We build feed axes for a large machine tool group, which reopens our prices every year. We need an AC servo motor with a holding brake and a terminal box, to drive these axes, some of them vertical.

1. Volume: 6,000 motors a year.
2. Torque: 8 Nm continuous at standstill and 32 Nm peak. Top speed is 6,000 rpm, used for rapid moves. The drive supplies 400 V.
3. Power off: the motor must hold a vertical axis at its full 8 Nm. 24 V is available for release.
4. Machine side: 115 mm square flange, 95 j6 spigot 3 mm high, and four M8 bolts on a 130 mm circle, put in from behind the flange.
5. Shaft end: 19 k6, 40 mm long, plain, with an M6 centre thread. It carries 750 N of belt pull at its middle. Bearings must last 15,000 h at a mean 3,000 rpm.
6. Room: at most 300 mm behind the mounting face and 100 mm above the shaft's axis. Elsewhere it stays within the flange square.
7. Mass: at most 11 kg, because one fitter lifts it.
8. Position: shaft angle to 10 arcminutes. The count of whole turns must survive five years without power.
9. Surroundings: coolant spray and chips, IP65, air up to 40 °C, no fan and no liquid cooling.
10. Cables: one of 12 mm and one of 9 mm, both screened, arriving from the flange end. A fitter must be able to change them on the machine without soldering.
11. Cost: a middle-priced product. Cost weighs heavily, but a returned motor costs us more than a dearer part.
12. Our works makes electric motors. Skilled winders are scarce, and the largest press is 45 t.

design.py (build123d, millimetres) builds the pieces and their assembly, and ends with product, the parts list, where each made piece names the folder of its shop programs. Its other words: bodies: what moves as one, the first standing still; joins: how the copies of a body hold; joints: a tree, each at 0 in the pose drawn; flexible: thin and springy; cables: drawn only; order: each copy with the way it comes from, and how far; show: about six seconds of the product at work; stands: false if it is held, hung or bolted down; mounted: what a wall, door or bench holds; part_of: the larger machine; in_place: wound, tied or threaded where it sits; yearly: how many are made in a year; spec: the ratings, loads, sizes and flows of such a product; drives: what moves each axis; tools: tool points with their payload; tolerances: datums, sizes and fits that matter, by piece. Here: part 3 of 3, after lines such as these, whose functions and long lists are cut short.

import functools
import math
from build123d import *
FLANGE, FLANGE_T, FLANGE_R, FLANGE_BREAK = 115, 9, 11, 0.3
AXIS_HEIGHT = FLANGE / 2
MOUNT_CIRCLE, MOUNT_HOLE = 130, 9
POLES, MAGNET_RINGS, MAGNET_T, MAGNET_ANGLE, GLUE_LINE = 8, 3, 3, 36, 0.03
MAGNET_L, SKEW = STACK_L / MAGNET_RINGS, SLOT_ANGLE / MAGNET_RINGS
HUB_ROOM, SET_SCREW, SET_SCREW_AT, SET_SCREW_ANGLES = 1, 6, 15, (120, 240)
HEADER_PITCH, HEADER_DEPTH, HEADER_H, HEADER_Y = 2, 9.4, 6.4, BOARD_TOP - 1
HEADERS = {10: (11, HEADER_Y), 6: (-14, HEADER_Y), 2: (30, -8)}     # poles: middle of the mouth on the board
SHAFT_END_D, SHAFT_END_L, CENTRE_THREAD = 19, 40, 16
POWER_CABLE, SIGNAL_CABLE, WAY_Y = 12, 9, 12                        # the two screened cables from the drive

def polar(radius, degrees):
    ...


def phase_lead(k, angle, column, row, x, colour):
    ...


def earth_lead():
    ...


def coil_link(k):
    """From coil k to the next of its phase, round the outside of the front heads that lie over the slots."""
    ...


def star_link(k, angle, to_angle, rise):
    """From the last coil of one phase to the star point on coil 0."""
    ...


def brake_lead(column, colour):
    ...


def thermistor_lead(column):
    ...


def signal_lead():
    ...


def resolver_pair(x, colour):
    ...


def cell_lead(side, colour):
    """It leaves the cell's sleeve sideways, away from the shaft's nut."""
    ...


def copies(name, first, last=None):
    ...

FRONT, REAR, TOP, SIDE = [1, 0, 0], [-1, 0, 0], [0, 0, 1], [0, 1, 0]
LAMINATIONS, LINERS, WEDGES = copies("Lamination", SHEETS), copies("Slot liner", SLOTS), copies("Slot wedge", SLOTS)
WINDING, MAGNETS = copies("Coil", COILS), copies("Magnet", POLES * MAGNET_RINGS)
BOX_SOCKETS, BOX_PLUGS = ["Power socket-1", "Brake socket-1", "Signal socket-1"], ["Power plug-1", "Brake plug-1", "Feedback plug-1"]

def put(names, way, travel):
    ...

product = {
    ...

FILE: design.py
    "bodies": {
        "frame": ["Stator housing-1"],
        "rotor": ["Shaft-1", "Rotor sleeve-1", *copies("Balance ring", 2), *MAGNETS, "Rotor band-1", "Front inner ring-1", "Rear inner ring-1", "Shaft clip-1",
                  "Key-1", "Brake hub-1", *copies("Set screw", 2), "Brake spring-1", "Brake armature-1", *copies("Small screw", 3),
                  "Resolver rotor-1", "Tail washer-1", "Tail nut-1"],
    },
    "joins": [
        *[[a, b, "weld"] for a, b in zip(LAMINATIONS, LAMINATIONS[1:])],       # four laser seams along the notches
        *[[sheet, "Stator housing-1", "press"] for sheet in LAMINATIONS],      # shrunk in
        # the impregnating resin bonds liners, coils, wedges and tapes to all that they touch; only some of these bonds are listed
        *[[name, LAMINATIONS[0], "glue"] for name in LINERS],
        *[[name, parts[2 * k + side], "glue"] for k, name in enumerate(WINDING) for side in (-2, 1) for parts in (LINERS, WEDGES)],
        ["Head tape-1", "Coil-1", "glue"], ["Head tape-2", "Coil-2", "glue"],
        ["Thermistor-1", "Coil-5", "glue"],
        ["Rating plate-1", "Stator housing-1", "glue"],
        ["Cell pad-1", "Feedback board-1", "glue"],
        # sleeve and balance rings are shrunk on hot, before the magnets are bonded
        *[[name, "Shaft-1", "press"] for name in ("Rotor sleeve-1", "Balance ring-1", "Balance ring-2", "Front inner ring-1", "Rear inner ring-1")],
        *[[name, "Rotor sleeve-1", "glue"] for name in MAGNETS],
        *[["Rotor band-1", name, "glue"] for name in MAGNETS],
        ["Shaft seal-1", "Front flange-1", "press"],
        *[[name, "Stator housing-1", "press"] for name in copies("Dowel", 2)],
        *[[name, "Feedback board-1", "solder"] for name in ("Signal plug-1", "Resolver plug-1", "Cell plug-1")],
        *[[name, "Terminal carrier-1", "snap"] for name in BOX_SOCKETS],
        *[[name, other, "snap"] for name, other in zip(BOX_PLUGS, BOX_SOCKETS)],
    ],
    "joints": [{"name": "shaft", "type": "hinge", "on": "frame", "moves": "rotor", "at": [0, 0, AXIS_HEIGHT], "axis": FRONT}],
    # 0.77 Nm for each ampere of amplitude: 8 Nm at 10.4 A, 32 Nm at up to 50 A; 66 V a 1000 rpm: 6000 rpm without load on 400 V
    "drives": [{"joint": "shaft", "by": ["Coil-1", "Magnet-1"], "rated": 8, "peak": 32, "speed": 36000, "brake": True}],
    "tools": [{"on": "Shaft-1", "at": [SHAFT_END_L / 2, 0, AXIS_HEIGHT], "payload_kg": 76}],
    # All rails come from the drive in the cabinet, with their fuses; its stop circuit slows the shaft, drops the brake and removes torque.
    #   phases U, V, W: 3 x 400 V PWM, amplitude 11 A, 50 A peak; power socket, three 1.5 mm2 leads, four coils a phase in series, star point
    #   protective earth: power socket, 1.5 mm2 lead, ring lug and its own screw in the rear housing;
    #     unpainted joint faces, pads and screw seats carry it on to the other castings
    #   screens: each cable's braid ends in a ring lug under a screw of its own on the box base
    #   brake: 24 V 0.75 A from the drive's brake output; brake socket poles 1 and 2, two 0.5 mm2 leads to the brake coil
    #   thermistor: 5 V 1 mA from the drive's temperature input; brake socket poles 3 and 4, two double-insulated leads
    #   feedback: 8 V 30 mA, serial data and the resolver's 7 V 10 kHz; signal socket, 10-way flat cable to the board's J1
    #   resolver: excitation, sine and cosine; three twisted pairs from the board's J2
    #   turn counter: 3.6 V 15 uA from the lithium cell when the drive is off; two leads to the board's J3, behind a low-leakage diode and 330 ohms
    # A twisted pair or a flat cable is drawn as one lead
    "cables": [
        phase_lead(4, 100, 0, 1, WAY_Y - 3, "black plastic"), phase_lead(3, 78, 1, 1, WAY_Y, "brown plastic"), phase_lead(2, 66, 1, 0, WAY_Y + 3.5, "grey plastic"),
        *[coil_link(k) for k in range(2, 11)],
        star_link(11, -30, -10, 7), star_link(1, 30, 10, 7),
        earth_lead(), brake_lead(0, "red plastic"), brake_lead(1, "blue plastic"), thermistor_lead(0), thermistor_lead(1), signal_lead(),
        *map(resolver_pair, [-HEADERS[6][0] + k * 2 * HEADER_PITCH for k in (-1, 0, 1)], ("white plastic", "red plastic", "blue plastic")),
        cell_lead(1, "red plastic"), cell_lead(-1, "black plastic"),
    ],
    "order": [
        {"group": "stator", "steps": [
            {"put": LAMINATIONS[:1]}, *[put(sheet, REAR, 5) for sheet in LAMINATIONS[1:]],
            put(LINERS, REAR, 100), *[{"put": [name], "in_place": "wound"} for name in WINDING], put(WEDGES, REAR, 125),
            *[{"put": [name], "in_place": "wound"} for name in copies("Head tape", 2)], put("Thermistor-1", REAR, 10)]},
        {"group": "flange", "steps": [
            {"put": ["Front flange-1"]}, put("Housing O-ring-1", REAR, 20), put("Wave spring-1", REAR, 25), put("Bearing O-ring-1", REAR, 15)]},
        # the bearing's face is gauged from the wall and its shim picked;
        # the brake's field part is screwed in while the rear housing lies open, with its leads under the window
        {"group": "rear", "steps": [
            {"put": ["Rear housing-1"]}, put("Housing O-ring-2", FRONT, 15), put(["Rear inner ring-1", "Rear outer ring-1"], FRONT, 60),
            put("Bearing shim-1", FRONT, 50), put(["Brake body-1", "Brake coil-1"], FRONT, 50), put(copies("Brake screw", 4), REAR, 65)]},
        {"group": "armature", "steps": [{"put": ["Brake armature-1", "Brake spring-1"]}, put("Brake hub-1", FRONT, 10), put(copies("Small screw", 3), FRONT, 25)]},
        # the rear housing is pressed on by its bearing's inner ring; then the hub is slid against a feeler gauge and locked
        {"group": "rotor", "steps": [
            {"put": ["Shaft-1"]}, put("Balance ring-1", REAR, 220), put("Rotor sleeve-1", REAR, 215), put("Balance ring-2", REAR, 125),
            *[put(name, [0, *polar(1, 360 / POLES * (k % POLES) + SKEW * (k // POLES) + MAGNET_ANGLE / 2)], 15) for k, name in enumerate(MAGNETS)],
            {"put": ["Rotor band-1"], "in_place": "wound"}, put(["Front inner ring-1", "Front outer ring-1"], FRONT, 70),
            put("Key-1", TOP, 20), put("@armature", REAR, 110), put("@rear", REAR, 95), put("Shaft clip-1", REAR, 45),
            *[put(name, [0, *polar(1, 90 + angle)], 15) for name, angle in zip(copies("Set screw", 2), SET_SCREW_ANGLES)]]},
        {"group": "board", "steps": [{"put": ["Feedback board-1"]}, put(["Signal plug-1", "Resolver plug-1", "Cell plug-1"], REAR, 10), put("Cell pad-1", REAR, 10)]},
        {"group": "cover", "steps": [{"put": ["Rear cover-1"]}, put("Cover O-ring-1", FRONT, 15)]},
        {"group": "lid", "steps": [
            {"put": ["Box lid-1"]}, put("Entry gasket-1", FRONT, 10), put("Gland plate-1", FRONT, 10), put(["Cable insert-1", "Signal insert-1"], FRONT, 10),
            put("Clamp plate-1", FRONT, 10), put(["Small screw-11", *copies("Entry screw", 2)], FRONT, 20)]},
        {"put": ["Stator housing-1"]}, put("@stator", REAR, 155), put("Dowel-1", FRONT, 15), put("Dowel-2", REAR, 15),
        put("@flange", FRONT, 30), put(copies("Body screw", 4), FRONT, 30),
        # the rotor is held at both ends, by the rear housing and by a mandrel in the shaft's M6 centre that runs in the empty seal seat;
        # with the joint still 50 open, the stator's leads are drawn through the window, and their contacts click into the sockets outside
        put("@rotor", REAR, 220), put(copies("Body screw", 5, 8), REAR, 105), put("Shaft seal-1", FRONT, 55),
        put(["Resolver stator-1", "Resolver rotor-1"], REAR, 40), put("Tail washer-1", REAR, 25), put("Tail nut-1", REAR, 20),
        put(copies("Resolver clamp", 3), REAR, 35), put(copies("Small screw", 4, 6), REAR, 40),
        put("@board", REAR, 25), put(copies("Small screw", 7, 8), REAR, 25), put("Lithium cell-1", REAR, 20), put("Cell clamp-1", REAR, 20),
        put(copies("Small screw", 9, 10), REAR, 25),
        put("Earth lug-1", TOP, 15), put("Seat gasket-1", TOP, 10), put("Box base-1", TOP, 10), put(copies("Base screw", 4), TOP, 20),
        put(copies("Earth washer", 3), TOP, 15), put(copies("Earth screw", 3), TOP, 25),
        put("Terminal carrier-1", TOP, 10), put(copies("Carrier screw", 2), TOP, 15), put(BOX_SOCKETS, TOP, 10), put(BOX_PLUGS, FRONT, 12),
        put("@cover", REAR, 15), put(copies("Cover screw", 4), REAR, 20),
        put("Lid gasket-1", TOP, 10), put("@lid", TOP, 25), put(copies("Pan screw", 4), TOP, 30), put("Rating plate-1", SIDE, 10),
    ],
    "show": [{"move": {"shaft": 90}, "seconds": 0.8}, {"move": {"shaft": 180}, "seconds": 0.8},
             {"move": {"shaft": 1080}, "seconds": 2.4, "steady": True}, {"move": {"shaft": 0}, "seconds": 2}],
    "stands": False,
    "mounted": ["Front flange-1"],
    "part_of": "machine tool feed axis",
    # grams: estimated for this frame and length with its brake
    "spec": {
        "size": [304, FLANGE, None], "grams": 9200, "ip": 65, "volts": 400,
        "mates": [["Front flange-1", f"PCD {MOUNT_CIRCLE}"]],
        "loads": [{"on": "Shaft-1", "newtons": 750, "way": [0, 0, -1], "at": [SHAFT_END_L / 2, 0, AXIS_HEIGHT]}, {"joint": "shaft", "newton_metres": 32}],
    },
}
